**Hand-over after customer visit: radio-controlled 4WD slope mower**

The customer makes orchard and bank-care machines and sells them through farm dealers. Growers and contractors still cut steep banks with brushcutters, and they want the operator off the slope. The customer wants a four-wheel-drive rotary mower steered by radio, and expects to sell 400 a year.

What it must do:

- Cut at least 450 mm wide, at three heights or more that span 35 to 65 mm. Heights change a few times a season.
- Climb, descend and cross 30° grass banks at 4 km/h or more on good ground, and stand there with everything switched off.
- Work half a day with no stop longer than ten minutes.
- Obey from 300 m, whichever way it faces. If the signal is lost, the drive must be cut within 1 s.

Limits:

- Gates and van doors allow 900 mm width and 1,100 mm length. Trained branches allow 520 mm height.
- At most 110 kg, so that two people can run it up ramps.
- The dealers' chargers and test gear are 24 V, so the electrical side must be too. The customer's data sheet promises 1,400 W of wheel drive.
- One wheel must take 900 N upward when it drops off a kerb or root.
- Wet grass, dust, stones and stumps are normal. Strikes must not wreck the machine.
- Guarding is to follow ISO 5395.

Dealers have spanners, a grinder and a multimeter, no more. Blades and belts must change in the field, and wearing items should be common ones.

The factory cost aim is €2,300 a machine, with no money for press tools or moulds. Processes and suppliers are open.

## Design

## What a 30° bank asks

I size at the brief's 110 kg. On 30° gravity pulls 110 × 9.81 × 0.5 = 540 N. Rolling in grass at a tenth of the wheel load adds about 95 N. On 330 mm tyres that is 635 × 0.165 = 105 N m, or 26 N m a wheel if shared evenly. I estimate the centre of mass at 208 mm high and 40 mm behind the middle, so the lower axle can carry 75%, and its wheels then need 39 N m each.

At 1.3 m/s the climb takes 0.83 kW at the wheels. With motors at 77% and gears at 85% that is about 1.3 kW of electricity.

## Where the energy comes from

| Choice | Option | Verdict |
|---|---|---|
| Energy | Battery only | 3 kW for 4 h is 12 kWh, or about 80 kg of lithium cells at 150 Wh/kg. Too little of the 110 kg remains |
| | Engine with hydrostatic wheel drive | Chains to the second axle tie down the axle height, which I want to adjust |
| | **Engine, alternator and electric wheels** | Refuels in minutes and steers by motor speed |
| Cutter drive | Separate belted spindle | Spares the crankshaft from strikes, but adds a housing, bearings and a second belt |
| | **Blade on the crankshaft** | Fewest pieces; serves the cost aim |
| Wheel drive | Two 700 W motors with chains | Four sprockets and two chains in wet grass |
| | **Four 350 W gearmotors** | One bought unit, used four times |

A 224 cc vertical-shaft engine gives 13 N m at 3,000 rpm, or 4.1 kW. A 1,500 W alternator at about 80% takes 1.9 kW, which leaves 2.2 kW for grass.

## One folded deck as chassis and blade housing

The deck is 830 × 534 mm in 3 mm sheet, with 105 mm skirts. Cross ribs carry the wheel loads across it. Under the engine, a 6.35 mm doubler is welded to the deck's underside and to a rib at each end.

The blade cuts 510 mm. Its tips pass 9 mm from the skirts, and 7 mm when a knife swings. The skirts hang 5 mm below the knives and the slit rubber curtains 10 mm.

The alternator stands shaft-down behind the engine, under the electrical box. Batteries and electronics stacked above it would reach 314 + 95 + 121 = 530 mm, over the height limit. So the batteries stand on the deck behind the alternator, with only the electronics on the shelf above it.

## Wheels that drive, hold and set the height

| | Needed | Given |
|---|---|---|
| Steady climb, worst wheel | 39 N m at 110 kg; 36 at the calculated 101 kg | 1.11 × 40 × 0.85 = 38 N m rated, 75 peak |
| Skid turn on the level | 0.6 × 270 N × 320/350 × 0.165 = 24 N m | 75 N m peak, enough even if the tyre studs double the drag |
| Parked on 30°, worst wheel | 33 N m | 1.5 × 40 = 60 N m |

A shorted motor resists only while it turns, so it would creep downhill. Each gearmotor therefore has a spring-applied brake that opens only under power.

For the 900 N wheel load I add 450 N sideways, acting the same way:

- The output bearings see 4.3 and 3.4 kN, under the static ratings of a 6005 and a 6202.
- The 20 mm shaft sees 98 N m at its shoulder, or 125 MPa before the keyway is counted.
- The key sees 75 N m / 10 mm / (2.5 × 30 mm) = 100 MPa at peak torque.

Three M8 screws hold each gearmotor. Refitting it 25 or 45 mm higher lowers the cut from 75 to 50 or 30 mm. At the lowest cut the screws stand only 30 mm apart in height, so 145 N m puts 4.8 kN on the lower one. An M8 of class 8.8 takes about 21 kN.

## Knives that give way to stones

Two knives swing on hardened bushes, 120 mm from the crankshaft. At 3,000 rpm each pulls about 0.21 kg × 0.178 m × 314² = 3.7 kN. The bush's shoulder and spigot take this, not the bolt's thread. Each knife is cranked 12 mm down, so at rest the edge hangs at least 2.2 mm below every bolt head.

The alternator belt has 90 and 63 mm pulleys, which give 4,290 rpm. An eye bolt through the rear rib tensions it.

## Pieces and processes for 400 a year

With no money for press tools or moulds, sheet is laser-cut and folded, and round pieces are turned from bar.

| Piece | Material | Process | What it asks of the shape |
|---|---|---|---|
| Deck | S235 | Laser, bend, weld, powder | Lips folded before skirts |
| Motor plates, doubler, ribs | S235 | Laser | Flat; 0.5 mm play a side at the ribs |
| Belt guard, pulley cover | DC01, 1.5 mm | Laser, bend | Open channels; ribs close the ends |
| Box walls, shelf, back, lid | DC01, 1.5 to 1.9 mm | Laser, bend, powder | 2 mm inside bends |
| Hubs, blade adapter, generator pulley | C45 | Turn, broach, zinc | Bore in one chucking with the seat or groove that must run true |
| Knife bushes | C45 | Turn, harden | Parted off the bar |
| Blade carrier | S355 | Laser, ream | Paint masked at the clamped faces |
| Knives | 42CrMo4 | Laser, bend, harden, grind | Bent while soft |
| Curtains | Natural rubber | Water jet | Slits 1.5 mm wide |
| Tray, battery strap | Galvanised DX51D | Laser, bend | No coating afterwards |

Engine, gearmotors, alternator, wheels, batteries, belt and switchgear are bought.

## Power, signals and cables

Two 12 V 12 Ah lead batteries in series buffer the alternator. All four motors at their rating draw 76 A against the alternator's 54 A. The batteries cover the difference for less than half an hour. An ordinary 30° climb stays within the alternator's output.

One 12 mm conduit runs to each motor with its drive and brake leads. The front ones lie along the deck under clips. The steel box screens an inner antenna, so one hangs in the mouth of the alternator bay and one outside the rear wall.

Stop button or lost signal, either one drops the contactor, shorts the motors, closes the brakes and earths the ignition.

## Assembly and service

Weld and coat the deck, then fit gearmotors, engine, alternator, adapter, pulley and belt. Guard, cover and clips follow. The box is built on the bench and bolted down by six screws. Wheels, blade and curtains go on last.

For a new belt, the blade comes off first, then the guard; the cover drops past the cutter. A knife needs one bolt.

## Check against the brief

- **Cut 450 mm:** met, 510. The tyres reach 138 mm beyond the cut on each side, so the mower can't trim along a wall.
- **Heights 35 to 65 mm:** met, with 30, 50 and 75.
- **Size:** met, 970 × 798 × about 459 mm over tyre whiskers and starter handle, against 1,100 × 900 × 520.
- **Mass 110 kg:** 101 kg by calculation. That leaves 9 kg but rests on the listed weights of bought parts, so a machine with full tank and oil is to be weighed.
- **4 km/h:** met, 4.7 at rated motor speed.
- **24 V and 1,400 W:** missed in part, since the engine's 12 V starter taps between the two batteries. The full 1,400 W lasts only while the batteries do. Will the customer accept rope start alone, and 1,400 W as a short-time figure?
- **30° slope:** the brakes hold, with 60 N m against 33. The motors' 75 N m peak covers the climb, but 36 of the rated 38 N m rests on an estimated rolling drag and centre of mass, so their heating on a long climb is still to be worked out. Grip is to be tested, since climbing needs a friction of about 0.68, which wet grass may not give. A sliding mower can run someone down, so each wheel is bought with 22 steel studs, screwed 9 mm into the shoulders of the tyre's lugs and standing 4 mm out. Nearer the middle of the tread they would lift the mower 2.6 mm onto steel tips on ramps and hard floors. At the shoulders the tips end 0.3 mm inside the crown and bite as the tyre sinks in; whether that is enough is to be tested on a wet bank. The engine's oil supply at that tilt is also to be tested.
- **Wheel load 900 N:** to be tested. The tightest place is the inner output bearing, at 3.4 kN against a static rating of about 3.7. Next come the motor plates' ears, which stand above the skirts. Their bending, and the axle's stress with keyway and shoulder counted, must be worked out first.
- **Half a day's work:** to be tested; the tank holds 1.5 l.
- **300 m radio range:** to be tested with the mower facing every way, as the engine stands before the front antenna; the receiver is rated 500 m.
- **Drive cut within 1 s:** set to 0.5 s, to be tested.
- **Strikes:** to be tested. The knives fold back, but a stump can still load the crankshaft. The shock torque, and whether the crank key should shear first, need a sum.
- **Wet grass and dust:** not shown. The fan blows outside air through open slots onto the electronics. A filter and a coating on the board must be added, then tried with spray and dust.
- **ISO 5395:** missed. The side skirts are whole beside the knives, since arches of 240 × 62 mm to let the clippings out would fail the foot probe. Whether the clippings clear the deck without them, and whether the front curtain stops the foot probe, are to be tested. There is no blade brake, so the engine needs a flywheel brake on the stop circuit. Still to be worked out are the torque that stops knives and alternator in time, and the pull, stroke and place of a 24 V solenoid that holds the brake open. Run-down time is then to be tested.
- **Field service:** met with spanners for blades and belt; changing the cutting height also needs a hexagon key, and opening the electrical box a screwdriver. Keys of 3, 5 and 6 mm, the screwdriver and a hand driver for the tyre studs come with each machine. A new tyre from a shop has no studs, so its 22 must be screwed in before it goes on a bank. Belt and tyres are common sizes, but the knives and their bushes are our own parts, so there the wish for common wearing items is missed. Will the dealers stock them? The brakes have no hand release, and unpowered relays short the motors, so a dead machine needs its motor plugs pulled and 24 V on its brake plug before it can be pushed. On a bank it would then run away, so a lead with a push button in it comes with each machine, and letting go of the button shuts the brakes. The lead runs from the charging socket to the brake plug through a 3 A fuse, as the four brakes draw 4 × 8 W / 24 V = 1.3 A. Flat batteries must be charged first.
- **€2,300:** not costed. The direct blade, bought drives and tool-free sheet work serve it.

## What may still slide away or cut a foot

The model below doesn't have the flywheel brake, the brake-release lead or the hand tools yet. These, the changes, sums, tests and costing still open above, and the customer's answers on 24 V, 1,400 W and the dealers' stock of knives hold up its release.

design.py (build123d, millimetres) builds the pieces and their assembly, and ends with product, the parts list, where each made piece names the folder of its shop programs. Its other words: bodies: what moves as one, the first standing still; joins: how the copies of a body hold; joints: a tree, each at 0 in the pose drawn; loops: pins that close a linkage; couples: gears, screws, belts and cables; rolls: how it runs on the floor; cables: drawn only; order: each copy with the way it comes from, and how far; show: about six seconds of the product at work; along: threaded on before the wire is fixed; yearly: how many are made in a year; spec: the ratings, loads, sizes and flows of such a product; drives: what moves each axis. Part 1 of 4:

FILE: design.py
"""Radio-controlled 4WD hybrid slope mower. The front is -x, the left side -y, the origin midway between the axles."""
from copy import deepcopy
from functools import cache
from math import acos, atan2, copysign, cos, degrees, hypot, pi, radians, sin, sqrt, tan

from build123d import *


# Stock sheet, and clearance holes
THIN, MEDIUM, DECK_T, KNIFE_T, PLATE_T, CARRIER_T = 1.52, 1.9, 3.04, 3.42, 4.76, 6.35
BOX_R, DECK_R = 2, 4  # inside bend radii
CLEAR = {3: 3.4, 4: 4.5, 6: 6.6, 8: 9, 10: 11}
CLINCH_HOLE, CLINCH_HOLE_M6, STANDOFF_HOLE, STUD_HOLE, WELD_NUT_HOLE = 5.4, 8.7, 4.2, 4, 10.5
SHAFT_PLAY, SHEET_PLAY, CHAMFER = 0.04, 0.5, 0.5  # sheet play: a side, for folding, welding and the coat

# Wheels
WHEELBASE, TYRE_D, TYRE_W, LUGS, LUG_H = 640, 330, 84, 11, 11
AXLE_Z = TYRE_D / 2
LUG_PHASE = 12
TYRE_STUD_D, TYRE_STUD_IN, TYRE_STUD_OUT, TYRE_STUD_AT = 6, 9, 4, (AXLE_Z - 4.3, -2.5, 24)  # one in the shoulder of each lug, ending short of the carcass and inside the crown
RIM_SEAT_R, RIM_LIP_R, RIM_W, RIM_DISC_T = 76, 86, 56, 4  # 6 inch rim
RIM_PCD, RIM_BOLTS = 90, 4

# Deck
DECK_L, DECK_W, DECK_Z, SKIRT_H, LIP_H = 830, 534, 175, 105, 30
UNDER_Z = DECK_Z - DECK_T
NOTCH_W, NOTCH_IN, NOTCH_DOWN = 22, 14, 10
CURTAIN_T, CURTAIN_H, CURTAIN_FLAPS, CURTAIN_SLIT = 5, 110, 7, 1.5
FLAPS_W = 524  # the outer flaps fold in between the skirts
STRIP_H, STRIP_SCREWS, STRIP_PITCH, STRIP_DROP = 24, 8, 70, 13
CLIP_X, CLIP_Y, CLIP_EAR, CLIP_T, CONDUIT_D = (-190, 5, 200), 217, 15, 0.8, 12
STARTER_CLIP = (160, 136)  # grips the leads to the engine
GUARD_W, GUARD_FLANGE, GUARD_HOLE, GUARD_GAP = 214, 27, 78, 4
GUARD_H, RIB_H = 44, 65  # the belt guard clears the knives' bolts; the ribs and the pulley cover stand outside their circle
GUARD_BOLTS, COVER_BOLTS = ([(x, side * 120) for x in pair for side in (-1, 1)] for pair in ((-172, -7), (135, 255)))

# Gearmotor, from its mounting face outward (z) and from its output axis upward (y)
MOUNT_Y = DECK_W / 2 + PLATE_T
MOTOR_RISE, CAN_D, SHIELD_D, CAN_FROM, CAN_TO, SHIELD_L = 63, 101, 104, -55, 3, 12
CASE_SPLIT, CASE_W, NOSE_TO = 20, 33, 50
STACK_FROM, STACK_TO, OVERHANG, COMMUTATOR_FROM = -36, -6, 5, -49  # the armature's iron, the winding's ends and the commutator
BRAKE_FROM, BRAKE_TO, BRAKE_D, BRAKE_BORE = -62.5, -49.5, 80, 28  # a spring-applied brake sits in the end shield, on the boss of its bearing
BRAKE_POT_L, BRAKE_PLATE_T, BRAKE_GAP, BRAKE_POST_R, BRAKE_POST_D = 7, 2, 0.2, 37.5, 4
BRAKE_DISC_D, BRAKE_DISC_T, BRAKE_SEAT_D, BRAKE_FLATS, BRAKE_SEAT_PLAY = 70, 2, 10, 8, 0.1  # the disc slides on two flats of the armature's shaft
STAGE_1, STAGE_2, GEAR_SHIFT = (0.8, 10, 60), (1, 12, 80), 0.4  # module, pinion, wheel: 40 to 1
EAR_X, EAR_RISE, LOW_SCREW_DROP, EAR_R = 50, 20, 55, 12
HEIGHT_STEPS = (0, 25, 45)  # the motors go up by these for a cut of 75, 50 and 30 mm
AXLE_D, AXLE_KEY, AXLE_KEY_L, AXLE_SHOULDER_D, HUB_FROM, DISC_AT = 20, 6, 36, 25, 52, 78  # key to DIN 6885, at 100 MPa under the peak torque
INNER_BEARING, OUTER_BEARING = (15, 35, 11), (AXLE_SHOULDER_D, 47, 12)  # 6202 and 6005
INNER_BEARING_AT, OUTER_BEARING_AT, SEAL_D = 3, 34, 35
HUB_L, HUB_BOSS_D, HUB_FLANGE_D, HUB_FLANGE_T, HUB_PILOT_D = 40, 38, 112, 6, 36
HUB_SEAT = DISC_AT - RIM_DISC_T / 2 - HUB_FROM
MOTOR_Z = AXLE_Z + MOTOR_RISE

# Engine, from the crankshaft at the top of the deck
CRANK_X, ENGINE_PCD, ENGINE_HOLE = -85, 203, 70
DOUBLER_L, DOUBLER_W, DOUBLER_T = 272, 200, 6.35  # welded to a rib at each end, so that the engine rocks at three times its running speed
RIB_X, BELT_RIB_X = (-300, CRANK_X - DOUBLER_L / 2, 300), CRANK_X + DOUBLER_L / 2  # inner faces; the outer two take the wheels' overhang
BORE, STROKE, ROD_L, BORE_H, CAM_GEARS, CAM_ANGLE = 75, 50.8, 84, 97, (1.5, 24, 48), 235  # 224 cc
SHROUD_H, RECOIL_H, RECOIL_SCREW_R = 217, 43, 96
ROCKER_X, ROCKER_Y, ROCKER_BOLTS = -206, -32, (78, 60)
CLEANER_AT, CLEANER_SKEW, CLEANER_H = (-146, -135), -6, (148, 216)
FUEL_CAP_AT, OIL_CAP_AT, STARTER_AT = (106, -99, 211), (37, 137, 176), (-42, 104)
CRANK_D, CRANK_KEY, CRANK_SHOULDER_Z, CRANK_END_Z = 25, 8, 160, 93  # key to DIN 6885

# Cutter
CUT_Z = 75  # the skirts reach 5 below the knives and the curtains 10; ISO 5395 asks 3
CUT_W = 510
CARRIER_Z, CARRIER_W, CARRIER_END_W, KNIFE_BOLT_R, CARRIER_BOLT_R = 91, 100, 50, 120, 27
KNIFE_W, KNIFE_HEEL, KNIFE_RAMP_AT, KNIFE_RAMP, KNIFE_BEND_R = 50, 25, 36, 25, 9
KNIFE_EDGE_AT, KNIFE_EDGE_OUT, KNIFE_BEVEL, KNIFE_LAND = 78, 7, 30, 0.4
KNIFE_HOLE, KNIFE_PLAY, KNIFE_LIFT = 18, 0.3, 0.5  # each knife swings on a hardened bush, with this play across and along it
KNIFE_FOLD = [-163.5, 162]  # either way, until it meets the blade bolt's head
BUSH_FLANGE_D, BUSH_FLANGE_T, BUSH_BORE, BUSH_SEAT, BUSH_SEAT_L, BUSH_SEAT_PLAY = 28, 3, 10.5, 14, 5, 0.1
KNIFE_Z = CARRIER_Z - KNIFE_LIFT - KNIFE_T
ADAPTER_Z = CARRIER_Z + CARRIER_T
ADAPTER_L = CRANK_SHOULDER_Z - ADAPTER_Z
ADAPTER_FLANGE_D, ADAPTER_FLANGE_T, ADAPTER_NECK_D, BLADE_WASHER_D = 74, 12, 42, 36

# Belt drive: SPZ grooves to ISO 4183 and an XPZ 722 belt
BELT_Z, DRIVE_DATUM_D, DRIVEN_DATUM_D, PULLEY_W = 148, 90, 63, 16
GROOVE_DATUM_W, GROOVE_ABOVE, GROOVE_BELOW, GROOVE_ANGLE = 8.5, 2, 9, 36
GENERATOR_X, GENERATOR_LUG, GENERATOR_HOLE = 155, (-45, -82), 86
LUG_HEIGHTS, TENSION_ARC = (50, 15), (-10, 10)  # takes up 14 of the belt's centres, and gives 15 to fit it
GENERATOR_SOCKET, PLUG_OUT = (-4, -82, 75), 30  # a hand reaches the plug through the bay's mouth
PULLEY_L, PULLEY_BOSS_D, PULLEY_BORE, PULLEY_KEY, ROTOR_SHOULDER_D = 20, 36, 17, 5, 25
BELT_WINDOW, DRAW_SLOT, DRAW_SPACER, DRAW_BOLT_L, DRAW_EYE = (104, 22), 42, 15, 150, (20, 12)  # an eye bolt to DIN 444 draws the tension bolt rearward

# Electrical box
BOX_X, BOX_L, BOX_W, BOX_H = 75, 340, 320, 260
RIDGE_X, SLOPE, SLOPE_L = 296, 29, 152
BOX_TOP, BOX_END, BOX_IN = DECK_Z + BOX_H, BOX_X + BOX_L, BOX_W / 2 - MEDIUM
FOOT_W, FOOT_BOLT_Y, FOOT_BOLT_X = 27, 173, (120, 245, 370)
SHELF_Z, PARTITION_X = 314, 309
LID_LIP, LID_SCREW_DROP, LID_SCREW_X, LID_SCREW_S = 21, 14, (105, 263), (40, 122)
VENT_D, VENT_PITCH, VENT_FROM, VENT_ROWS, VENT_COLUMNS = 8, 18, (87, 192), 13, 10
FAN_AT, FAN_SCREWS, FAN_SLOTS = (134, 373), 71.5, 14  # 80 mm fan
CONDUIT_X, CONDUIT_Z, CONDUIT_HOLE = (197, 226), 338, 15
TIE_AT, TIE_WAY, TIE_W, TIE_T = (243, 213, 324), (1, 0.6, -0.25), 3.6, 1.2  # holds the two conduits of a side together
SOCKET_AT, SOCKET_SCREWS, SOCKET_HOLE = (317, 374), 40, (28, 20)
TRAY_SCREW, STRAP_SCREW = (110, 325), (346, 309)
BUTTON_D, BUTTON_S, BUTTON_Y = 19, 105, (105, 35, -35, -105)
GAUGE_S, GAUGE_Y, GAUGE_HOLE = 52, 116, (29, 59)
THROTTLE_AT, BRACKET_L, BRACKET_OUT, BRACKET_H, THROTTLE_LEAN = (260, 368), 50, 32, 22, 19

# Inside the box
BATTERY = (98, 151, 95)  # 12 V 12 Ah block
PAD_L, PAD_H, PAD_T, PAD_R = 80, 28, 6, 4  # the batteries drop between the side pads with 2 to spare
SHIM_T, SHIM_FITTED, SHIM_Y = 3, 2.2, (30, 121)  # under each battery, squeezed by 27% when its clamp presses with 150 N
BATTERY_X, BATTERY_Z = (PARTITION_X + BOX_END) / 2, DECK_Z + MEDIUM + SHIM_FITTED
BATTERY_TOP = BATTERY_Z + BATTERY[2]
TERMINAL_X, TERMINAL_Y, POST_D, POST_H, POST_FUSE_H = 35, 20, 10, 6, 18
LOOP_W, LOOP_T, LOOP_RISE = 25, 1, 25  # the right battery lifts out by its loop; the left one slides across, clear of the charging socket, and follows
TRAY_Z, TRAY_X, TRAY_W, TRAY_TAB, TAB_OUT = SHELF_Z + MEDIUM, (92, 305), 296, (30, 16), BOX_IN - SHEET_PLAY
TRAY_TOP = TRAY_Z + THIN
SHELF_SCREW_X, HORN_Y, HORN_W = 298, 140, 16  # the outer two of the tray's three rear screws also hold the strap's horns
SHELF_SCREWS = [(SHELF_SCREW_X, y) for y in (-HORN_Y, 10, HORN_Y)]
STRAP_X, STRAP_W, STRAP_H, CLAMP_Y, CLAMP_L = 352, 34, 12, 102, 50
BOARD_X, BOARD_L, BOARD_W, BOARD_T, BOARD_R, STANDOFF_H = 172, 160, 216, 1.6, 3, 16
BOARD_Z = TRAY_Z + STANDOFF_H
BRIDGE_X = sum(CONDUIT_X) / 2 - BOARD_X  # on the board, the middle of the two bridges
BOARD_HOLES = [(x, y) for x in (-74, BRIDGE_X, 74) for y in (-102, 102)] + [(-74, -36), (-74, 36), (-20, 0), (BRIDGE_X, 0)]
SINK_L, SINK_W, SINK_H, SINK_Y, SINK_STUD_PITCH, SINK_PAD_T = 80, 36, 14, 42, 70, 0.5  # a bar under each bridge leads its heat into the tray
SINK_HOLES = [(a * SINK_STUD_PITCH / 2, 0) for a in (-1, 1)]
SINK_STUDS = [(BRIDGE_X + x, side * SINK_Y) for side in (-1, 1) for x, _ in SINK_HOLES]
PLUS_TERMINALS, MINUS_TERMINALS = ([(BRIDGE_X + side * x, 0) for side in (-1, 1)] for x in (29, 11))
POWER_TERMINALS = PLUS_TERMINALS + MINUS_TERMINALS
TERMINAL_PITCH, TERMINAL_HOLE, XT60_PITCH, XT60_INSET, XT60_HOLE = 4.435, 1.85, 7.2, 14, 2.7  # pins of the M5 terminal and of the XT60PW
SIGNAL_X, XH_PITCH = -72, 2.5
SIGNALS = {"Supply": (2, -62), "Receiver": (3, -84), "Signal": (4, 24), "Coil": (6, 58), "Panel": (10, 0), "Brake": (8, 81)}  # ways and y; no plug fits another's socket
SWITCHGEAR_X, STUD_OUT = 281, 7
FUSE_CASE, CONTACTOR_CASE, RELAY_CASE = (42, 58, 20), (40, 38, 42), (32, 30, 30)
SWITCHGEAR = {"fuse": (-100, FUSE_CASE), "contactor": (-24, CONTACTOR_CASE), "start contactor": (44, CONTACTOR_CASE), "stop relay": (108, RELAY_CASE)}
FUSE_WAYS = {"control": -21, "charging": -7, "alternator": 7, "drives": 21}
RECEIVER_AT, ANTENNA_D = (155, -130), 6.35  # RP-SMA bulkheads, 1/4-36
ANTENNA_AT, REAR_ANTENNA_AT = (87, 60), (-60, 295)  # x and y in the shelf; y and z in the rear wall
GROMMET_D, GROMMET_BORE, GROMMET_NOTCH = 19, 15, 26
GROMMETS = [(246, side * 128) for side in (-1, 1)]

MIN, MID, MAX = Align.MIN, Align.CENTER, Align.MAX
UP, DOWN = (MID, MID, MIN), (MID, MID, MAX)
SUB, KEEP = Mode.SUBTRACT, Mode.INTERSECT


# ---------------------------------------------------------------- sketches and features used throughout

def polar(r, angle):
    return r * cos(radians(angle)), r * sin(radians(angle))


def outline(points, plane=Plane.XY):
    """A polygon; a third number rounds that corner."""
    turn = sum(a[0] * b[1] - a[1] * b[0] for a, b in zip(points, [*points[1:], points[0]]))
    with BuildSketch(plane) as sketch:
        Polygon(*[p[:2] for p in (points if turn > 0 else points[::-1])], align=None)
        for p in points:
            if len(p) > 2 and p[2]:
                fillet(sketch.vertices().sort_by_distance((p[0], p[1], 0))[0], p[2])
    return sketch.sketch


def folded(points, t, r, plane):
    """The section of a folded sheet. The points run along one face, and the metal lies to their left."""
    points = [Vector(p) for p in points]
    ways = [(b - a).normalized() for a, b in zip(points, points[1:])]
    face, back = [], []
    for p, a, b in zip(points, [ways[0], *ways], [*ways, ways[-1]]):
        q = p + Vector(-a.Y - b.Y, a.X + b.X) * (t / (1 + a.dot(b)))
        turn = a.cross(b).Z
        radii = (0, 0) if abs(turn) < 1e-6 else (r + t, r) if turn > 0 else (r, r + t)
        face.append((p.X, p.Y, radii[0]))
        back.append((q.X, q.Y, radii[1]))
    return outline(face + back[::-1], plane)


def side_plane(y):
    """x to the right and z up, at that y; its normal is -y."""
    return Plane.XZ.offset(-y)


def block(x, y, z, r=0, edge=0, mode=Mode.ADD):
    """A box between the given limits, its upright corners rounded by r and its top and bottom edges by edge."""
    with BuildPart() as part:
        with Locations((sum(x) / 2, sum(y) / 2, sum(z) / 2)):
            Box(abs(x[1] - x[0]), abs(y[1] - y[0]), abs(z[1] - z[0]))
        if r:
            fillet(part.edges().filter_by(Axis.Z), r)
        if edge:
            fillet(part.edges().group_by(Axis.Z)[0] + part.edges().group_by(Axis.Z)[-1], edge)
    add(part.part, mode=mode)


def bar(a, b, d, mode=Mode.ADD):
    """A cylinder from a to b."""
    way = Vector(b) - Vector(a)
    add(Solid.make_cylinder(d / 2, way.length, Plane(a, z_dir=way)), mode=mode)


def disc(d, z0, z1, at=((0, 0),), mode=Mode.ADD):
    """Upright cylinders from z0 to z1."""
    with Locations(*[(x, y, z0) for x, y in at]):
        Cylinder(d / 2, z1 - z0, align=UP, mode=mode)


def turned(points, mode=Mode.ADD):
    """Revolves (radius, z) points about z."""
    revolve(outline(points, Plane.XZ), Axis.Z, mode=mode)


def hexagon(across, z0, z1, mode=Mode.ADD):
    extrude(outline([polar(across / sqrt(3), 60 * k) for k in range(6)], Plane.XY.offset(z0)), z1 - z0, mode=mode)


def gear(module, teeth, shift, phase, z):
    """The outline of a 20 degree involute gear with a tooth at the angle phase."""
    pitch = module * teeth / 2
    base, root, tip = pitch * cos(radians(20)), pitch - module * (1.25 - shift), pitch + module * (0.95 + shift)
    involute = lambda r: tan(acos(min(base / r, 1))) - acos(min(base / r, 1))
    half = lambda r: degrees((pi / 2 + 2 * shift * tan(radians(20)) - 0.08) / teeth + involute(pitch) - involute(r))
    edges = []
    for k in range(teeth):
        middle = phase + 360 * k / teeth
        up, down = [[(*polar(r, middle + side * half(r)), z) for r in (root, (root + tip) / 2, tip)] for side in (-1, 1)]
        next_root = (*polar(root, middle + 360 / teeth - half(root)), z)
        edges += [Edge.make_three_point_arc(*up), Edge.make_line(up[-1], down[-1]), Edge.make_three_point_arc(*down[::-1]), Edge.make_line(down[0], next_root)]
    return Face(Wire(edges))


# Keys to DIN 6885 by width: height, depth in the shaft, depth in the hub
KEYS = {5: (5, 3, 2.3), 6: (6, 3.5, 2.8), 8: (7, 4, 3.3)}


def keyway(d, width, length):
    """The broached keyway of a hub, toward +x."""
    block((0, d / 2 + KEYS[width][2]), (-width / 2, width / 2), (0, length), mode=SUB)


def keyseat(d, width, z, length):
    """The seat of a round-ended key in a shaft, toward +x."""
    with BuildSketch(Plane.YZ.offset(d / 2 - KEYS[width][1])) as seat:
        with Locations((0, z)):
            SlotOverall(length, width, rotation=90)
    extrude(seat.sketch, width, mode=SUB)


def groove_half(datum_d, r):
    """Half the width of a V-groove at the radius r."""
    return GROOVE_DATUM_W / 2 + (r - datum_d / 2) * tan(radians(GROOVE_ANGLE / 2))


def v_groove(datum_d, z):
    """(radius, z) corners of a V-groove, rising in z."""
    rim, root = datum_d / 2 + GROOVE_ABOVE, datum_d / 2 - GROOVE_BELOW
    return [(r, z + side * groove_half(datum_d, r)) for r, side in ((rim, -1), (root, -1), (root, 1), (rim, 1))]


# ---------------------------------------------------------------- deck

SIDES = (-1, 1)
AXLES = (-WHEELBASE / 2, WHEELBASE / 2)
ENGINE_BOLTS = [polar(ENGINE_PCD / 2, 45 + 90 * k) for k in range(4)]
STRIP_Y = [(k - (STRIP_SCREWS - 1) / 2) * STRIP_PITCH for k in range(STRIP_SCREWS)]
LOW_HOLES = [(0, rise - LOW_SCREW_DROP) for rise in HEIGHT_STEPS]
EAR_HOLES = [(side * EAR_X, EAR_RISE) for side in SIDES]
GENERATOR_BOLTS = [(GENERATOR_X + k * GENERATOR_LUG[0], k * GENERATOR_LUG[1]) for k in (1, -1)]
DRAW_Z = UNDER_Z - DRAW_SPACER - DRAW_EYE[1] / 2
WELD_NUTS = GUARD_BOLTS + COVER_BOLTS
FOOT_BOLTS = [(x, side * FOOT_BOLT_Y) for side in SIDES for x in FOOT_BOLT_X]
CLIPS = [(x, side * CLIP_Y) for side in SIDES for x in CLIP_X] + [STARTER_CLIP]
CLIP_SCREWS = [(x, y - copysign(CLIP_EAR, y)) for x, y in CLIPS[:-1]] + [(STARTER_CLIP[0], STARTER_CLIP[1] + CLIP_EAR)]


def make_deck():
    half_l, half_w, bend, hem = DECK_L / 2, DECK_W / 2, DECK_R + DECK_T, DECK_Z - SKIRT_H
    with BuildPart() as deck:
        # top with its skirts, and the lips for the curtains
        extrude(folded([(half_w, hem), (half_w, DECK_Z), (-half_w, DECK_Z), (-half_w, hem)], DECK_T, DECK_R, Plane.YZ), half_l - bend, both=True)
        extrude(folded([(half_l, DECK_Z - LIP_H), (half_l, DECK_Z), (-half_l, DECK_Z), (-half_l, DECK_Z - LIP_H)], DECK_T, DECK_R, Plane.XZ), half_w - bend, both=True)
        for side in SIDES:
            block((-half_l, half_l), (side * half_w, side * (half_w - DECK_T)), (hem, DECK_Z - bend))
        # the lower motor screws at each height; beside the knives the skirts stay whole, to keep feet out
        with BuildSketch(Plane.XZ):
            with Locations(*[(axle + x, AXLE_Z + z) for axle in AXLES for x, z in LOW_HOLES]):
                Circle(CLEAR[8] / 2)
        extrude(amount=half_w, both=True, mode=SUB)
        # notches under the heads of the upper motor screws
        with BuildSketch(Plane.XY.offset(DECK_Z)):
            with Locations(*[(axle + x, side * half_w) for axle in AXLES for x, _ in EAR_HOLES for side in SIDES]):
                Rectangle(NOTCH_W, 2 * NOTCH_IN)
        extrude(amount=-NOTCH_DOWN, mode=SUB)
        with BuildSketch(Plane.XY.offset(DECK_Z)):
            with Locations((CRANK_X, 0)):
                Circle(ENGINE_HOLE / 2)
            with Locations((GENERATOR_X, 0)):
                Circle(GENERATOR_HOLE / 2)
            with Locations(*[(CRANK_X + x, y) for x, y in ENGINE_BOLTS], *FOOT_BOLTS):
                Circle(CLEAR[8] / 2)
            with Locations(*WELD_NUTS):
                Circle(WELD_NUT_HOLE / 2)
            # the generator swings about one bolt, the other in a slot, to tension the belt
            pivot, reach = GENERATOR_BOLTS[0], 2 * hypot(*GENERATOR_LUG)
            toward = degrees(atan2(-GENERATOR_LUG[1], -GENERATOR_LUG[0]))
            with Locations(pivot):
                Circle(CLEAR[10] / 2)
            with BuildLine(mode=Mode.PRIVATE) as slot:
                CenterArc(pivot, reach, toward + TENSION_ARC[0], TENSION_ARC[1] - TENSION_ARC[0])
            SlotArc(slot.edge(), CLEAR[10])
            with Locations(*CLIP_SCREWS):
                Circle(CLEAR[4] / 2)
        extrude(amount=-DECK_T, mode=SUB)
        with BuildSketch(Plane.YZ):
            with Locations(*[(y, DECK_Z - STRIP_DROP) for y in STRIP_Y]):
                Circle(CLEAR[6] / 2)
        extrude(amount=half_l, both=True, mode=SUB)
    return deck.part


def make_motor_plate():
    half, foot, top = EAR_X + EAR_R, -LOW_SCREW_DROP - 15, EAR_RISE + EAR_R
    with BuildPart() as plate:
        with BuildSketch() as sketch:
            add(outline([(-half, foot, 10), (half, foot, 10), (half, top, EAR_R - 1), (-half, top, EAR_R - 1)]))
            with Locations((0, MOTOR_RISE)):
                Circle(SHIELD_D / 2 + 1, mode=SUB)
            fillet(sketch.vertices().group_by(Axis.Y)[-1].sort_by_distance((0, top, 0))[:2], 6)
            with Locations(*EAR_HOLES, *LOW_HOLES):
                Circle(CLEAR[8] / 2, mode=SUB)
        extrude(amount=PLATE_T)
    return plate.part


def make_engine_doubler():
    with BuildPart() as doubler:
        with BuildSketch():
            RectangleRounded(DOUBLER_L, DOUBLER_W, 4)
            Circle(ENGINE_HOLE / 2, mode=SUB)
            with Locations(*ENGINE_BOLTS):
                Circle(CLEAR[8] / 2, mode=SUB)
        extrude(amount=DOUBLER_T)
    return doubler.part


def slotted_rib(at, length, height):
    """A rib from skirt to skirt, hanging from y = 0, with one slot."""
    half, relief = DECK_W / 2 - DECK_T - SHEET_PLAY, 2 * DECK_R
    with BuildPart() as rib:
        with BuildSketch():
            add(outline([(-half, -RIB_H), (half, -RIB_H), (half, -relief), (half - relief, 0), (relief - half, 0), (-half, -relief)]))
            with Locations(at):
                SlotOverall(length, height, mode=SUB)
        extrude(amount=DECK_T)
    return rib.part


def make_cross_rib():  # the rear one takes the draw bolt in its slot
    return slotted_rib((GENERATOR_BOLTS[1][1], DRAW_Z - UNDER_Z), DRAW_SLOT, CLEAR[10])


def make_belt_rib():  # the belt is passed through its window
    return slotted_rib((0, BELT_Z - UNDER_Z), *BELT_WINDOW)


def guard_channel(front, rear, depth, bolts):
    """A channel under the deck, whose ends two ribs close."""
    half, out = GUARD_W / 2, GUARD_W / 2 + GUARD_FLANGE
    section = [(-out, -THIN), (-half, -THIN), (-half, -depth), (half, -depth), (half, -THIN), (out, -THIN)]
    with BuildPart() as channel:
        extrude(folded(section, THIN, BOX_R, Plane.YZ.offset(front + GUARD_GAP)), rear - front - 2 * GUARD_GAP)
        disc(CLEAR[8], -THIN, 0, bolts, SUB)
    return channel.part


def make_belt_guard():
    with BuildPart() as guard:
        add(guard_channel(RIB_X[1], BELT_RIB_X, GUARD_H, GUARD_BOLTS))
        disc(GUARD_HOLE, -GUARD_H, 0, [(CRANK_X, 0)], SUB)
    return guard.part


def make_pulley_cover():  # drops off past the cutter, to reach the belt and its bolts
    return guard_channel(BELT_RIB_X + DECK_T, RIB_X[2], RIB_H, COVER_BOLTS)


def make_curtain():
    with BuildPart() as curtain:
        with BuildSketch():
            Rectangle(DECK_W, STRIP_DROP + STRIP_H / 2, align=(MID, MAX))
            Rectangle(FLAPS_W, CURTAIN_H, align=(MID, MAX))
            with Locations((0, -LIP_H)), GridLocations(DECK_W / CURTAIN_FLAPS, 0, CURTAIN_FLAPS - 1, 1):
                Rectangle(CURTAIN_SLIT, CURTAIN_H, align=(MID, MAX), mode=SUB)
            with Locations(*[(y, -STRIP_DROP) for y in STRIP_Y]):
                Circle(CLEAR[6] / 2, mode=SUB)
        extrude(amount=CURTAIN_T)
    return curtain.part


def make_clamp_strip():
    with BuildPart() as strip:
        with BuildSketch():
            RectangleRounded(DECK_W, STRIP_H, 2)
            with Locations(*[(y, 0) for y in STRIP_Y]):
                Circle(CLEAR[6] / 2, mode=SUB)
        extrude(amount=DECK_T)
    return strip.part


def make_saddle_clip():
    r, t, width = CONDUIT_D / 2, CLIP_T, 12
    with BuildPart() as clip:
        with BuildSketch():
            SlotCenterToCenter(2 * CLIP_EAR, width, rotation=90)
        extrude(amount=t)
        extrude(outline([(-r - t, 0), (r + t, 0), (r + t, 2 * r + t, r + t - 0.1), (-r - t, 2 * r + t, r + t - 0.1)], Plane.YZ), width / 2, both=True)
        extrude(outline([(-r, 0), (r, 0), (r, 2 * r, r - 0.1), (-r, 2 * r, r - 0.1)], Plane.YZ), width / 2, both=True, mode=SUB)
        disc(CLEAR[4], 0, t, [(0, side * CLIP_EAR) for side in SIDES], SUB)
    return clip.part


# ---------------------------------------------------------------- gearmotor, bought

CENTRES_1, CENTRES_2 = (m * (a + b) / 2 for m, a, b in (STAGE_1, STAGE_2))
CLUSTER_Y = (CENTRES_2 ** 2 - CENTRES_1 ** 2 + MOTOR_RISE ** 2) / (2 * MOTOR_RISE)
CLUSTER_AT, MOTOR_AT = (sqrt(CENTRES_2 ** 2 - CLUSTER_Y ** 2), CLUSTER_Y), (0, MOTOR_RISE)
MESH_1 = degrees(atan2(CLUSTER_Y - MOTOR_RISE, CLUSTER_AT[0]))
MESH_2 = degrees(atan2(-CLUSTER_Y, -CLUSTER_AT[0]))
KEY_ANGLE, AXLE_KEY_AT = 90, HUB_FROM + HUB_L / 2 - 0.5
INNER_BEARING_END, OUTER_BEARING_END = INNER_BEARING_AT + INNER_BEARING[2], OUTER_BEARING_AT + OUTER_BEARING[2]
AXLE_END, THREAD_L = HUB_FROM + HUB_L - 1, 23  # the M12 ends of the axles and of the generator
CASE_TAPS = [(x, y - rise) for x, y in EAR_HOLES for rise in HEIGHT_STEPS] + LOW_HOLES[:1]
CASE_BOSSES = [(side * x, y) for side in SIDES for x, y in ((22, 88), (42, -46))]
LEAD_ANGLE, LEAD_AT, LEAD_HOLE = 72, CAN_FROM - 5, 4  # where the leads leave the end shield
BRAKE_POSTS = [polar(BRAKE_POST_R, 120 * k) for k in range(3)]
BRAKE_PLATE_AT = BRAKE_FROM + BRAKE_POT_L
BRAKE_DISC_AT = BRAKE_PLATE_AT + BRAKE_PLATE_T + BRAKE_GAP / 2


def case_wall(z0, z1):
    half = [(24, -67, 22), (61, -28, 14), (61, 36, 30), (26, 88, 14)]
    with BuildPart() as wall:
        extrude(outline(half + [(-x, y, r) for x, y, r in half[::-1]], Plane.XY.offset(z0)), z1 - z0)
        disc(14, z0, z1, CASE_BOSSES)
        chamfer(wall.edges().filter_by_position(Axis.Z, CASE_SPLIT, CASE_SPLIT), 0.8)  # the seam between case and cover
    add(wall.part)


def gear_room(z0, z1):
    disc(85, z0, z1, mode=SUB)
    disc(52, z0, z1, [CLUSTER_AT], SUB)
    disc(40, z0, z1, [MOTOR_AT], SUB)


def make_gear_case():
    with BuildPart() as case:
        case_wall(0, CASE_SPLIT)
        disc(SHIELD_D, 0, CAN_TO, [MOTOR_AT], SUB)
        with Locations(MOTOR_AT):
            add(shield_rim(CAN_TO, 14))
        disc(34, -4, CAN_TO, [MOTOR_AT])
        disc(14, 0, CAN_TO, [CLUSTER_AT])
        gear_room(7, CASE_SPLIT)
        disc(INNER_BEARING[1] + 6, 7, INNER_BEARING_END)
        disc(INNER_BEARING[1], INNER_BEARING_AT, INNER_BEARING_END, mode=SUB)
        disc(27, INNER_BEARING_AT - 1, INNER_BEARING_AT, mode=SUB)
        disc(28, -4, 4, [MOTOR_AT], SUB)
        disc(16, 4, 7, [MOTOR_AT], SUB)
        disc(8, 1.5, 7, [CLUSTER_AT], SUB)
        disc(8, 0, 14, CASE_TAPS, SUB)  # tapped M8
    return case.part


def shield_rim(z0, z1):
    with BuildPart() as rim:
        disc(SHIELD_D, z0, z1)
        chamfer(rim.edges().filter_by(GeomType.CIRCLE), 1)
    return rim.part


def make_gear_cover():
    with BuildPart() as cover:
        case_wall(CASE_SPLIT, CASE_W)
        turned([(0, CASE_W), (30, CASE_W), (26, NOSE_TO, 2), (0, NOSE_TO)])
        disc(14, CASE_W, CASE_W + 4, [CLUSTER_AT])
        gear_room(CASE_SPLIT, 30)
        disc(OUTER_BEARING[1], 30, OUTER_BEARING_END, mode=SUB)
        disc(SEAL_D, OUTER_BEARING_END, NOSE_TO, mode=SUB)
        disc(8, 30, CASE_W + 2, [CLUSTER_AT], SUB)
    return cover.part


def make_motor_can():
    with BuildPart() as can:
        disc(CAN_D, CAN_FROM, CAN_TO)
        disc(CAN_D - 6, CAN_FROM, CAN_TO, mode=SUB)
    return can.part


def make_motor_magnet():
    with BuildPart() as magnet:
        revolve(outline([(37, STACK_FROM), (CAN_D / 2 - 3, STACK_FROM), (CAN_D / 2 - 3, STACK_TO), (37, STACK_TO)], Plane.XZ), Axis.Z, 72)
    return magnet.part


SHIELD_SCREWS = [polar(44, 90 * k) for k in range(4)]


def make_end_shield():
    face = CAN_FROM - SHIELD_L
    with BuildPart() as shield:
        add(shield_rim(face + 2, CAN_FROM))
        turned([(0, face - 2), (13, face - 2), (16, face + 2), (0, face + 2)])
        turned([(29, face + 2), (29.5, face), (31.5, face), (32, face + 2)])
        with Locations((0, 0, face + 1.5)), PolarLocations(26, 6, 30):
            Box(24, 3, 4)
        disc(8, face + 1, face + 2, SHIELD_SCREWS)
        with Locations((0, 0, LEAD_AT)), PolarLocations(SHIELD_D / 2 - 1, 1, LEAD_ANGLE):  # outlet of the leads
            Box(5, 12, 8)
        bar(*[(*polar(r, LEAD_ANGLE), LEAD_AT) for r in (BRAKE_D / 2, SHIELD_D)], LEAD_HOLE, SUB)
        turned([(BRAKE_BORE / 2, CAN_FROM), (BRAKE_BORE / 2, BRAKE_FROM), (47, BRAKE_FROM), (47, CAN_FROM)], SUB)
        disc(22, face + 3, CAN_FROM - 2, mode=SUB)
        disc(23, CAN_FROM - 2, CAN_FROM, mode=SUB)
    return shield.part


def make_brake_body():
    """The magnet pot, with the counter plate on three posts. The coil and the springs in the pot aren't drawn"""
    counter = BRAKE_DISC_AT + BRAKE_DISC_T + BRAKE_GAP / 2
    with BuildPart() as body:
        disc(BRAKE_D, BRAKE_FROM, BRAKE_PLATE_AT)
        disc(BRAKE_BORE, BRAKE_FROM, BRAKE_PLATE_AT, mode=SUB)
        disc(BRAKE_POST_D, BRAKE_PLATE_AT, counter, BRAKE_POSTS)
        disc(BRAKE_D, counter, BRAKE_TO)
        disc(BRAKE_SEAT_D + 1, counter, BRAKE_TO, mode=SUB)  # close round the shaft, against the brushes' dust
    return body.part


def make_brake_plate():
    """Slides on the posts. It stands released, drawn onto the pot; without current the springs clamp the disc between it and the counter plate."""
    with BuildPart() as plate:
        with BuildSketch(Plane.XY.offset(BRAKE_PLATE_AT)):
            Circle(BRAKE_D / 2)
            Circle(BRAKE_BORE / 2 + 1, mode=SUB)
            with PolarLocations(BRAKE_D / 2, len(BRAKE_POSTS)):
                SlotCenterToCenter(BRAKE_D - 2 * BRAKE_POST_R, BRAKE_POST_D + BRAKE_SEAT_PLAY, mode=SUB)
        extrude(amount=BRAKE_PLATE_T)
    return plate.part


def make_brake_disc():  # lined on both faces
    with BuildPart() as rotor:
        disc(BRAKE_DISC_D, BRAKE_DISC_AT, BRAKE_DISC_AT + BRAKE_DISC_T)
        disc(16, BRAKE_DISC_AT - 2, BRAKE_DISC_AT)  # hub
        with BuildSketch(Plane.XY.offset(BRAKE_FROM)):
            Circle((BRAKE_SEAT_D + BRAKE_SEAT_PLAY) / 2)
            Rectangle(BRAKE_FLATS + BRAKE_SEAT_PLAY, 2 * BRAKE_SEAT_D, mode=KEEP)
        extrude(amount=BRAKE_TO - BRAKE_FROM, mode=SUB)
    return rotor.part


def make_brush_plate():  # on the brake's counter plate
    with BuildPart() as plate:
        disc(BRAKE_D, BRAKE_TO, BRAKE_TO + 1)
        disc(30, BRAKE_TO, BRAKE_TO + 1, mode=SUB)
        with Locations((0, 0, BRAKE_TO + 1)), PolarLocations(24, 4, 45):  # brushes in their holders
            Box(19, 10, 6.5, align=UP)
    return plate.part


def make_shield_screw():
    with BuildPart() as head:
        turned([(0, 0), (3, 0), (3, 2.4, 1.2), (0, 2.4)])
        block((-3, 3), (-0.4, 0.4), (1.4, 2.4), mode=SUB)
    return head.part


def make_armature():
    seat, rear, front = BRAKE_SEAT_D / 2, STACK_FROM - OVERHANG, STACK_TO + OVERHANG
    with BuildPart() as armature:
        turned([(0, -63.5), (3.98, -63.5), (3.98, -57), (seat, -57), (seat, COMMUTATOR_FROM), (14, COMMUTATOR_FROM), (14, rear), (30, rear, 3), (32, STACK_FROM), (36.4, STACK_FROM),
                (36.4, STACK_TO), (32, STACK_TO), (31, front, 2), (20, front), (19, STACK_TO + 1), (7, STACK_TO + 1), (7, -4), (5.98, -4), (5.98, 7.5), (0, 7.5)])
        for side in SIDES:  # flats for the brake's disc
            block((side * BRAKE_FLATS / 2, side * BRAKE_SEAT_D), (-seat, seat), (BRAKE_FROM, BRAKE_TO), mode=SUB)
        extrude(gear(STAGE_1[0], STAGE_1[1], GEAR_SHIFT, MESH_1, 7.5), 8)
    return armature.part


def make_cluster_gear():
    with BuildPart() as cluster:
        disc(8 - SHAFT_PLAY, 1.6, CASE_W + 1.9)
        extrude(gear(STAGE_1[0], STAGE_1[2], -GEAR_SHIFT, MESH_1 + 180 + 180 / STAGE_1[2], 8), 7)
        extrude(gear(STAGE_2[0], STAGE_2[1], GEAR_SHIFT, MESH_2, 15), 14.8)
    return cluster.part


def make_output_shaft():
    inner, shoulder, seat = ((d - SHAFT_PLAY) / 2 for d in (INNER_BEARING[0], AXLE_SHOULDER_D, AXLE_D))
    with BuildPart() as shaft:
        turned([(0, INNER_BEARING_AT), (inner, INNER_BEARING_AT), (inner, INNER_BEARING_END), (10, INNER_BEARING_END), (10, 16), (15, 16), (15, OUTER_BEARING_AT),
                (shoulder, OUTER_BEARING_AT), (shoulder, HUB_FROM), (seat, HUB_FROM), (seat, AXLE_END - 0.5), (seat - 0.5, AXLE_END),
                (6, AXLE_END), (6, AXLE_END + THREAD_L - 1), (5, AXLE_END + THREAD_L), (0, AXLE_END + THREAD_L)])
        extrude(gear(STAGE_2[0], STAGE_2[2], -GEAR_SHIFT, MESH_2 + 180 + 180 / STAGE_2[2] - KEY_ANGLE, 16), 13)
        keyseat(AXLE_D, AXLE_KEY, AXLE_KEY_AT, AXLE_KEY_L)
    return shaft.part


def ring_bearing(bore, outside, width):
    step = (outside - bore) / 7
    with BuildPart() as bearing:
        disc(outside, 0, width)
        disc(bore, 0, width, mode=SUB)
        for z in (0, width - 0.6):
            turned([(bore / 2 + step, z), (outside / 2 - step, z), (outside / 2 - step, z + 0.6), (bore / 2 + step, z + 0.6)], SUB)
    return bearing.part


def make_bearing_608():
    return ring_bearing(8, 22, 7)


def make_bearing_6001():
    return ring_bearing(12, 28, 8)


def make_bearing_6202():
    return ring_bearing(*INNER_BEARING)


def make_bearing_6005():
    return ring_bearing(*OUTER_BEARING)


def make_shaft_seal():
    lip, rim, w = AXLE_SHOULDER_D / 2, SEAL_D / 2, NOSE_TO - OUTER_BEARING_END
    with BuildPart() as seal:
        turned([(lip, 1), (lip + 1.5, 1), (lip + 1.5, w - 1.5), (rim - 1.5, w - 1.5), (rim - 1.5, 0), (rim, 0), (rim, w), (lip, w)])
    return seal.part


# ---------------------------------------------------------------- wheels

def make_wheel_hub():
    bore, boss, flange, pilot, back, c = AXLE_D / 2, HUB_BOSS_D / 2, HUB_FLANGE_D / 2, HUB_PILOT_D / 2, HUB_SEAT - HUB_FLANGE_T, CHAMFER
    with BuildPart() as hub:
        turned([(bore + c, 0), (boss - c, 0), (boss, c), (boss, back, 2), (flange - c, back), (flange, back + c), (flange, HUB_SEAT - c), (flange - c, HUB_SEAT),
                (pilot, HUB_SEAT, 0.8), (pilot, HUB_L - 1), (pilot - 1, HUB_L), (bore + c, HUB_L), (bore, HUB_L - c), (bore, c)])
        keyway(AXLE_D, AXLE_KEY, HUB_L)
        disc(CLEAR[8], back, HUB_SEAT, RIM_HOLES, SUB)
    return hub.part


RIM_HOLES = [polar(RIM_PCD / 2, 45 + 360 * k / RIM_BOLTS) for k in range(RIM_BOLTS)]


def make_rim():
    t, w = RIM_DISC_T / 2, RIM_W / 2
    half = [(HUB_PILOT_D / 2 + 0.1, t - 0.8), (HUB_PILOT_D / 2 + 0.9, t), (RIM_SEAT_R - 10, t, 5), (RIM_SEAT_R - t, 14, 6), (RIM_SEAT_R - t, w + t, 5), (RIM_LIP_R - 2, w + t, 2), (RIM_LIP_R - 1, w + 5), (RIM_LIP_R, w + 5), (RIM_LIP_R, w), (RIM_SEAT_R, w), (RIM_SEAT_R, 13)]
    with BuildPart() as rim:
        turned(half + [(RIM_SEAT_R - 7, 0)] + [(p[0], -p[1], *p[2:]) for p in half[::-1]])
        disc(CLEAR[8], -t, t, RIM_HOLES, SUB)
        bar((RIM_SEAT_R - 5, 0, 9), (RIM_SEAT_R - 17, 0, 30), 8)  # valve
    return rim.part


def tyre_section(crown, bulge, shoulder, bead):
    """Half of a tyre's section from its bead over its shoulder, mirrored about the middle plane."""
    with BuildSketch(Plane.XZ) as section:
        with BuildLine():
            for side in SIDES:
                Polyline((bead[0], 0), (bead[0], side * bead[1]), (RIM_LIP_R + 1, side * bead[1]))
                ThreePointArc((RIM_LIP_R + 1, side * bead[1]), (bulge[0], side * bulge[1]), (shoulder[0], side * shoulder[1]))
            ThreePointArc((shoulder[0], -shoulder[1]), (crown, 0), shoulder)
        make_face()
        fillet(section.vertices().group_by(Axis.X)[-1], 14)
    return section.sketch


def make_tyre():
    r, w = TYRE_D / 2, TYRE_W / 2
    with BuildPart() as lug:
        with BuildSketch(Plane.YZ.offset(r - 52)):
            with BuildLine():
                Spline((13, -9), (1, 6), (-11, 24), (-15, w + 6))
                Line((-15, w + 6), (1, w + 6))
                Spline((1, w + 6), (4, 28), (14, 14), (27, 3))
                ThreePointArc((27, 3), (26, -10), (13, -9))
            make_face()
        extrude(amount=60)
        with BuildSketch(Plane.XZ.rotated((0, 0, -30))):
            with BuildLine():
                ThreePointArc((r - 15, -w - 1), (r, 0), (r - 15, w + 1))
                Polyline((r - 15, w + 1), (r - 32, w + 0.5), (r - 46, w - 3), (r - 46, 3 - w), (r - 32, -w - 0.5), (r - 15, -w - 1))
            make_face()
        revolve(axis=Axis.Z, revolution_arc=60, mode=KEEP)
        for y, reach in ((-10, 4), (-3, 7)):  # whiskers from the mould's vents
            bar((r - 17, y, w - 3), (r - reach, y, w + 7), 1.6)
        x, y, z = TYRE_STUD_AT
        bar((x - TYRE_STUD_IN, y, z), (r + TYRE_STUD_OUT, y, z), TYRE_STUD_D, SUB)
    skin = tyre_section(r - LUG_H + 0.6, (114, w + 0.6), (r - 24.5, w - 5.6), (RIM_SEAT_R, RIM_W / 2))
    with BuildPart() as vent_line:  # across the tread, midway between two lugs
        revolve(skin & outline([(126, 3.5), (r, 3.5), (r, w + 1), (126, w + 1)], Plane.XZ), Axis.Z, 0.4)
    with BuildPart() as tyre:
        revolve(tyre_section(r - LUG_H, (114, w), (r - 25, w - 6), (RIM_SEAT_R, RIM_W / 2)), Axis.Z)
        for side in SIDES:  # two fine ribs round the crown, and a ring above each bead
            revolve(skin & outline([(r - 20, side * 2), (r, side * 2), (r, side * 3), (r - 20, side * 3)], Plane.XZ), Axis.Z)
            revolve(skin & outline([(95, side * 32), (97, side * 32), (97, side * w), (95, side * w)], Plane.XZ), Axis.Z)
        for feature, phase in ((lug.part, LUG_PHASE), (vent_line.part, LUG_PHASE + 180 / LUGS)):
            rows = (feature, feature.mirror(Plane.XY))
            add([deepcopy(rows[k % 2]).rotate(Axis.Z, 180 * k / LUGS + phase) for k in range(2 * LUGS)])
        for side in SIDES:  # kerb ribs on the sidewalls
            turned([(110, side * (w - 2)), (113, side * (w - 2)), (112.5, side * (w + 1)), (110.5, side * (w + 1))])
        revolve(tyre_section(r - LUG_H - 8, (114, w - 6), (r - 32, w - 11), (RIM_SEAT_R - 1, RIM_W / 2 - 8)), Axis.Z, mode=SUB)
    return tyre.part


def make_tyre_stud():
    r = TYRE_STUD_D / 2
    with BuildPart() as tyre_stud:
        turned([(0, -TYRE_STUD_IN), (r, -TYRE_STUD_IN), (r, 1), (r / 2, TYRE_STUD_OUT), (0, TYRE_STUD_OUT)])
    return tyre_stud.part


# ---------------------------------------------------------------- engine, bought

CAM_AT = polar(CAM_GEARS[0] * sum(CAM_GEARS[1:]) / 2, CAM_ANGLE)
PIN_AT = (0, STROKE / 2)
WRIST_X = -sqrt(ROD_L ** 2 - PIN_AT[1] ** 2)
ROCKER_HOLES = [(ROCKER_Y + a * ROCKER_BOLTS[0] / 2, BORE_H + b * ROCKER_BOLTS[1] / 2) for a in SIDES for b in SIDES]
CRANK_KEY_Z, CRANK_KEY_L = 130, 40


def make_crankcase():
    with BuildPart() as case:
        # foot, sump and case
        turned([(0, -12), (30, -12), (30, 0), (92, 0), (92, 9, 3), (84, 12), (82, 40), (86, 40), (86, 48), (82, 48), (80, 140, 8), (24, 140), (24, 146), (0, 146)])
        disc(24, 0, 20, ENGINE_BOLTS)
        for x, y in ENGINE_BOLTS:
            extrude(outline([(0.75 * x - 0.16 * y, 0.75 * y + 0.16 * x), (x - 0.1 * y, y + 0.1 * x), (x + 0.1 * y, y - 0.1 * x), (0.75 * x + 0.16 * y, 0.75 * y - 0.16 * x)]), 16)
        disc(88, 9, 138, [CAM_AT])
        # cylinder, head, fins, pushrod tunnel and ports
        bar((-60, 0, BORE_H), (-200, 0, BORE_H), 84)
        for k in range(12):
            extrude(outline([(-56, 44, 12), (52, 44, 12), (52, 146, 12), (-56, 146, 12)], Plane.YZ.offset(-88 - 9 * k)), 2.5)
        block((ROCKER_X, -60), (-66, -39), (72, 122))
        extrude(outline([(-77, 61, 8), (13, 61, 8), (13, 133, 8), (-77, 133, 8)], Plane.YZ.offset(ROCKER_X)), 14)
        bar((-166, -60, BORE_H), (-166, -88, BORE_H), 34)
        block((-185, -150), (30, 76), (80, 114))
        bar((-186, 28, 104), (-222, 46, 110), 13)  # spark plug, and its cap with the elbow for the lead
        bar((-204, 37, 107), (-224, 47, 110.3), 18)
        bar((-216, 43, 109), (-206, 36, 150), 11)
        block((-112, -82), (-22, 22), (140, 172))  # ignition coil
        # rooms and journals
        disc(148, 18, 132, mode=SUB)
        disc(80, 18, 132, [CAM_AT], SUB)
        bar((-52, 0, BORE_H), (-80, 0, BORE_H), 81)
        bar((-40, 0, BORE_H), (-138, 0, BORE_H), BORE, SUB)
        disc(30, -12, 18, mode=SUB)
        disc(CRANK_D, 130, 146, mode=SUB)
        disc(14, 10, 136, [CAM_AT], SUB)
        disc(8, 0, 17, ENGINE_BOLTS, SUB)  # tapped M8
    return case.part


def make_crankshaft():
    d, end, shoulder = CRANK_D - SHAFT_PLAY, CRANK_END_Z - DECK_Z, CRANK_SHOULDER_Z - DECK_Z
    with BuildPart() as crank:
        turned([(0, end), (d / 2 - 1, end), (d / 2, end + 1), (d / 2, shoulder), (14.98, shoulder), (14.98, 18.1), (18, 18.1), (18, 21), (14.98, 21), (14.98, 70), (0, 70)])
        turned([(0, 124), (18, 124), (18, 131.9), (d / 2, 131.9), (d / 2, 185), (0, 185)])
        for z in (70, 110):
            extrude(outline([(-20, 42, 16), (-20, 0), (-39, -10, 4), (-24, -40, 24), (24, -40, 24), (39, -10, 4), (20, 0), (20, 42, 16)], Plane.XY.offset(z)), 14)
        disc(30 - SHAFT_PLAY, 84, 110, [PIN_AT])
        extrude(gear(CAM_GEARS[0], CAM_GEARS[1], 0, CAM_ANGLE, 22), 10)
        keyseat(CRANK_D, CRANK_KEY, CRANK_KEY_Z - DECK_Z, CRANK_KEY_L)
        disc(10, end, end + 35, mode=SUB)  # tapped M10
    return crank.part

def make_flywheel():
    with BuildPart() as wheel:
        turned([(d := CRANK_D / 2 - SHAFT_PLAY / 2, 149), (78, 149), (78, 177), (30, 177), (30, 232), (27, 232), (27, 185), (d, 185)])
        with Locations((0, 0, 177)), PolarLocations(62, 16):
            Box(30, 2, 28, rotation=(0, 0, 20), align=UP)
    return wheel.part


def make_connecting_rod():
    with BuildPart() as rod:
        with BuildSketch(Plane.XY.offset(-12.8)):
            Circle(20)
            with Locations((-ROD_L, 0)):
                Circle(12)
            Polygon((0, -10), (0, 10), (-ROD_L, 7), (-ROD_L, -7), align=None)
            Circle(15, mode=SUB)
            with Locations((-ROD_L, 0)):
                Circle(9, mode=SUB)
        extrude(amount=25.6)
    return rod.part


def make_piston():
    with BuildPart() as piston:
        bar((-22, 0, 0), (14, 0, 0), BORE - 0.06)
        block((-14, 14), (-30, 30), (-13, 13), mode=SUB)
        disc(18 - SHAFT_PLAY, -13, 13)
    return piston.part


def make_camshaft():
    with BuildPart() as cam:
        disc(14 - SHAFT_PLAY, 10.1, 135.9)
        extrude(gear(CAM_GEARS[0], CAM_GEARS[2], 0, CAM_ANGLE + 180 + 180 / CAM_GEARS[2], 22), 10)
        for z, angle in ((42, 0), (56, 105)):
            disc(20, z, z + 9, [polar(2.5, angle)])
    return cam.part


def crown(drop):
    """All that lies under the shroud's top, which is level round the starter and falls toward the nose."""
    top = SHROUD_H - drop
    with BuildPart() as under:
        with BuildSketch(Plane.XZ):
            with BuildLine():
                Polyline((-240, top - 32), (-240, 100), (150, 100), (150, top), (-60, top))
                TangentArc((-60, top), (-240, top - 32), tangent=(-1, 0))
            make_face()
        extrude(amount=150, both=True)
    return under.part


def shroud_body(wall):
    half = [(-221 + wall, 77 - wall, 22 - wall), (-95, 108 - wall, 200), (62, 108 - wall, 20), (112 - wall, 40, 60)]
    with BuildPart() as body:
        extrude(outline(half + [(x, -y, r) for x, y, r in half[::-1]], Plane.XY.offset(154)), 80)
        add(crown(wall), mode=KEEP)
        fillet([e for e in body.edges() if e.bounding_box().min.Z > 160 and min(abs(e.tangent_at(t).Z) for t in (0, 1)) < 0.9 and abs(e.center().X + 60) + abs(e.center().Y) > 1], 11 - wall)
    return body.part


def relief(points, low, high):
    """The part of a plan outline that lies between two heights over the shroud's top."""
    with BuildPart() as layer:
        extrude(outline(points, Plane.XY.offset(160)), 80)
        add(crown(-high), mode=KEEP)
        add(crown(-low), mode=SUB)
    return layer.part


@cache
def make_shroud():
    with BuildPart() as shroud:
        add(shroud_body(0))
        turned([(0, 200), (104, 200), (104, SHROUD_H + 2, 1.5), (0, SHROUD_H + 2)])
        # raised panel, its chevrons, and the arrows and gills beside it
        add(relief([(-70, -73), (-70, 73), (-207, 38, 5), (-207, -38, 5)], -1, 2))
        add(relief([(-139, -38), (-201, 0, 3), (-139, 38), (-173, 0, 6)], 1, 4.5))
        add(relief([(-98, -53), (-153, 0, 4), (-98, 53), (-130, 0, 6)], 1, 4.5))
        for side in SIDES:
            add(relief([(-155, side * 70), (-141, side * 82), (-143, side * 73)], -1, 1))
            for k in range(3):
                x = -78 - 12 * k
                add(relief([(x, side * 95, 1), (x - 5, side * 95, 1), (x - 11, side * 78, 1), (x - 6, side * 78, 1)], -1.5, 2))
        # hood over the starter's pinion
        with Locations(STARTER_AT):
            add(starter_hood())
        add(shroud_body(3), mode=SUB)
        disc(176, 200, 230, mode=SUB)
        block((-200, 80), (-84, 84), (100, 154), mode=SUB)
    return shroud.part


def starter_hood():
    with BuildPart() as hood:
        turned([(0, 112), (30, 112), (29, 180, 20), (0, 180)])
    return hood.part


def make_recoil_starter():
    z0, z1 = SHROUD_H + 2, SHROUD_H + RECOIL_H
    with BuildPart() as cover:
        turned([(88, z0), (102, z0), (102, z0 + 4, 1.5), (94, z0 + 4), (75, z1 - 7), (74, z1, 4), (0, z1), (0, z1 - 3), (71.5, z1 - 3), (72.5, z1 - 8), (91, z0 + 3), (88, z0 + 3)])
        # three fields of slots in the top
        with BuildSketch(mode=Mode.PRIVATE) as field:
            with Locations((40, 0), *[(40, side * (12 + 7.5 * k)) for side in SIDES for k in range(6)]):
                Rectangle(60, 4.4)
            Circle(64, mode=KEEP)
            Circle(35, mode=SUB)
            Polygon((5, 0), *[(5 + x, y) for x, y in (polar(150, -60), polar(150, 60))], align=None, mode=KEEP)
        with BuildSketch(Plane.XY.offset(z1 - 3)):
            with PolarLocations(0, 3, 60):
                add(field.sketch)
        extrude(amount=3, mode=SUB)
        # six fields of windows in the flank
        with BuildPart(mode=Mode.PRIVATE) as column:
            for k in range(4):
                z = z0 + 6 + 6.8 * k
                revolve(outline([(66, z), (100, z), (100, z + 4.8), (66, z + 4.8)], Plane.XZ), Axis.Z, 9.4)
        with Locations(*[Rot(0, 0, 60 * k + 8.5 + 11.2 * j) for k in range(6) for j in range(4)]):
            add(column.part, mode=SUB)
        # a rib at each side of a field, and one down its middle
        with BuildPart(mode=Mode.PRIVATE) as rib:
            revolve(outline([(92.5, z0 + 3.5), (98, z0 + 3.5), (76, z1 - 7), (73.5, z1 - 7.5)], Plane.XZ), Axis.Z, 1.2)
        with Locations(*[Rot(0, 0, 60 * k + 6.9 + 22.5 * j) for k in range(6) for j in range(3)]):
            add(rib.part)
        ears = [polar(RECOIL_SCREW_R, 60 * k) for k in range(6)]
        disc(18, z0, z0 + 4, ears)
        disc(15, z0 + 4, z0 + 16, ears, SUB)
        disc(6.6, z0, z0 + 4, ears, SUB)
        disc(60, z1, z1 + 0.8)
        disc(124, z1 - 22, z1 - 12)  # rope reel
        disc(20, z1 - 12, z1 - 3)
        bar((48, 54, z1 - 15), (62, 69, z1 - 10), 18)  # rope guide
    return cover.part


def make_starter_handle():
    with BuildPart() as handle:
        extrude(outline([(-8, 0, 2), (8, 0, 2), (10, 30, 8), (38, 28, 5), (39, 42, 6), (0, 50, 90), (-39, 42, 6), (-38, 28, 5), (-10, 30, 8)], Plane.XZ), 8, both=True)
        fillet(handle.edges().group_by(Axis.Y)[0] + handle.edges().group_by(Axis.Y)[-1], 1.9)
    return handle.part


def make_fuel_tank():
    with BuildPart() as tank:
        extrude(outline([(66, -132, 10), (136, -132, 24), (140, 0, 300), (136, 132, 24), (66, 132, 10), (66, 110), (114, 44), (114, -44), (66, -110)], Plane.XY.offset(100)), 105)
        fillet([e for e in tank.edges().group_by(Axis.Z)[-1] + tank.edges().group_by(Axis.Z)[0] if e.center().X > 115 or abs(e.center().Y) > 111], 8)
        block((60, 100), (112, 140), (186, 210), 6, 4, SUB)  # stepped shoulders
        block((60, 80), (-140, -116), (186, 210), 6, 4, SUB)
        disc(44, 186, FUEL_CAP_AT[2], [FUEL_CAP_AT[:2]])
        block((78, 116), (-24, 24), (104, 134))  # bracket to the crankcase
        turned([(0, 48), (82, 48), (80, 140), (0, 140)], SUB)
        add(shroud_body(0), mode=SUB)
    return tank.part


def fluted_cap(d, h, flutes, flute_d):
    with BuildPart() as cap:
        turned([(0, 0), (d / 2, 0), (d / 2, h, 2.5), (d / 3, h), (d / 3, h - 1), (0, h - 1)])
        disc(flute_d, h * 0.4, h, [polar(d / 2 + flute_d / 4, 360 * k / flutes) for k in range(flutes)], SUB)
    return cap.part


def make_fuel_cap():
    with BuildPart() as cap:
        turned([(0, 0), (28, 0), (28, 9), (26, 10), (25.5, 25, 2), (18, 25), (18, 24.2), (16.5, 24.2), (16.5, 25), (0, 25)])
        with Locations((0, 0, 14)), PolarLocations(25, 8):
            Box(8, 10, 10, align=UP)
    return cap.part


def make_cleaner_knob():
    return fluted_cap(37, 11, 8, 9)


def make_oil_filler():
    x, y, z = OIL_CAP_AT
    with BuildPart() as filler:
        with Locations(OIL_CAP_AT):
            add(fluted_cap(42, 16, 12, 5))
        bar((x, y, z + 2), (x - 4, y - 10, 108), 22)
        bar((x - 4, y - 10, 114), (19, 72, 66), 19)
        turned([(0, 48), (82, 48), (80, 140), (0, 140)], SUB)
    return filler.part


def make_air_cleaner():
    z0, z1 = CLEANER_H
    with BuildPart() as cleaner:
        with BuildSketch(Plane.XY.offset(z0)):
            RectangleRounded(152, 68, 28)
        with BuildSketch(Plane.XY.offset(z1)):
            RectangleRounded(142, 62, 26)
        loft()
        fillet(cleaner.edges().group_by(Axis.Z)[-1], 13)
        block((-79, 79), (-36, 36), (z0 - 5, z0), 30, 1.5)
        block((-77, 77), (-34.5, 34.5), (z0 - 16, z0 - 4), 29, 3)
        block((-48, 12), (-24, -6), (80, z0 - 14), 6)  # elbow down to the carburettor
    return cleaner.part
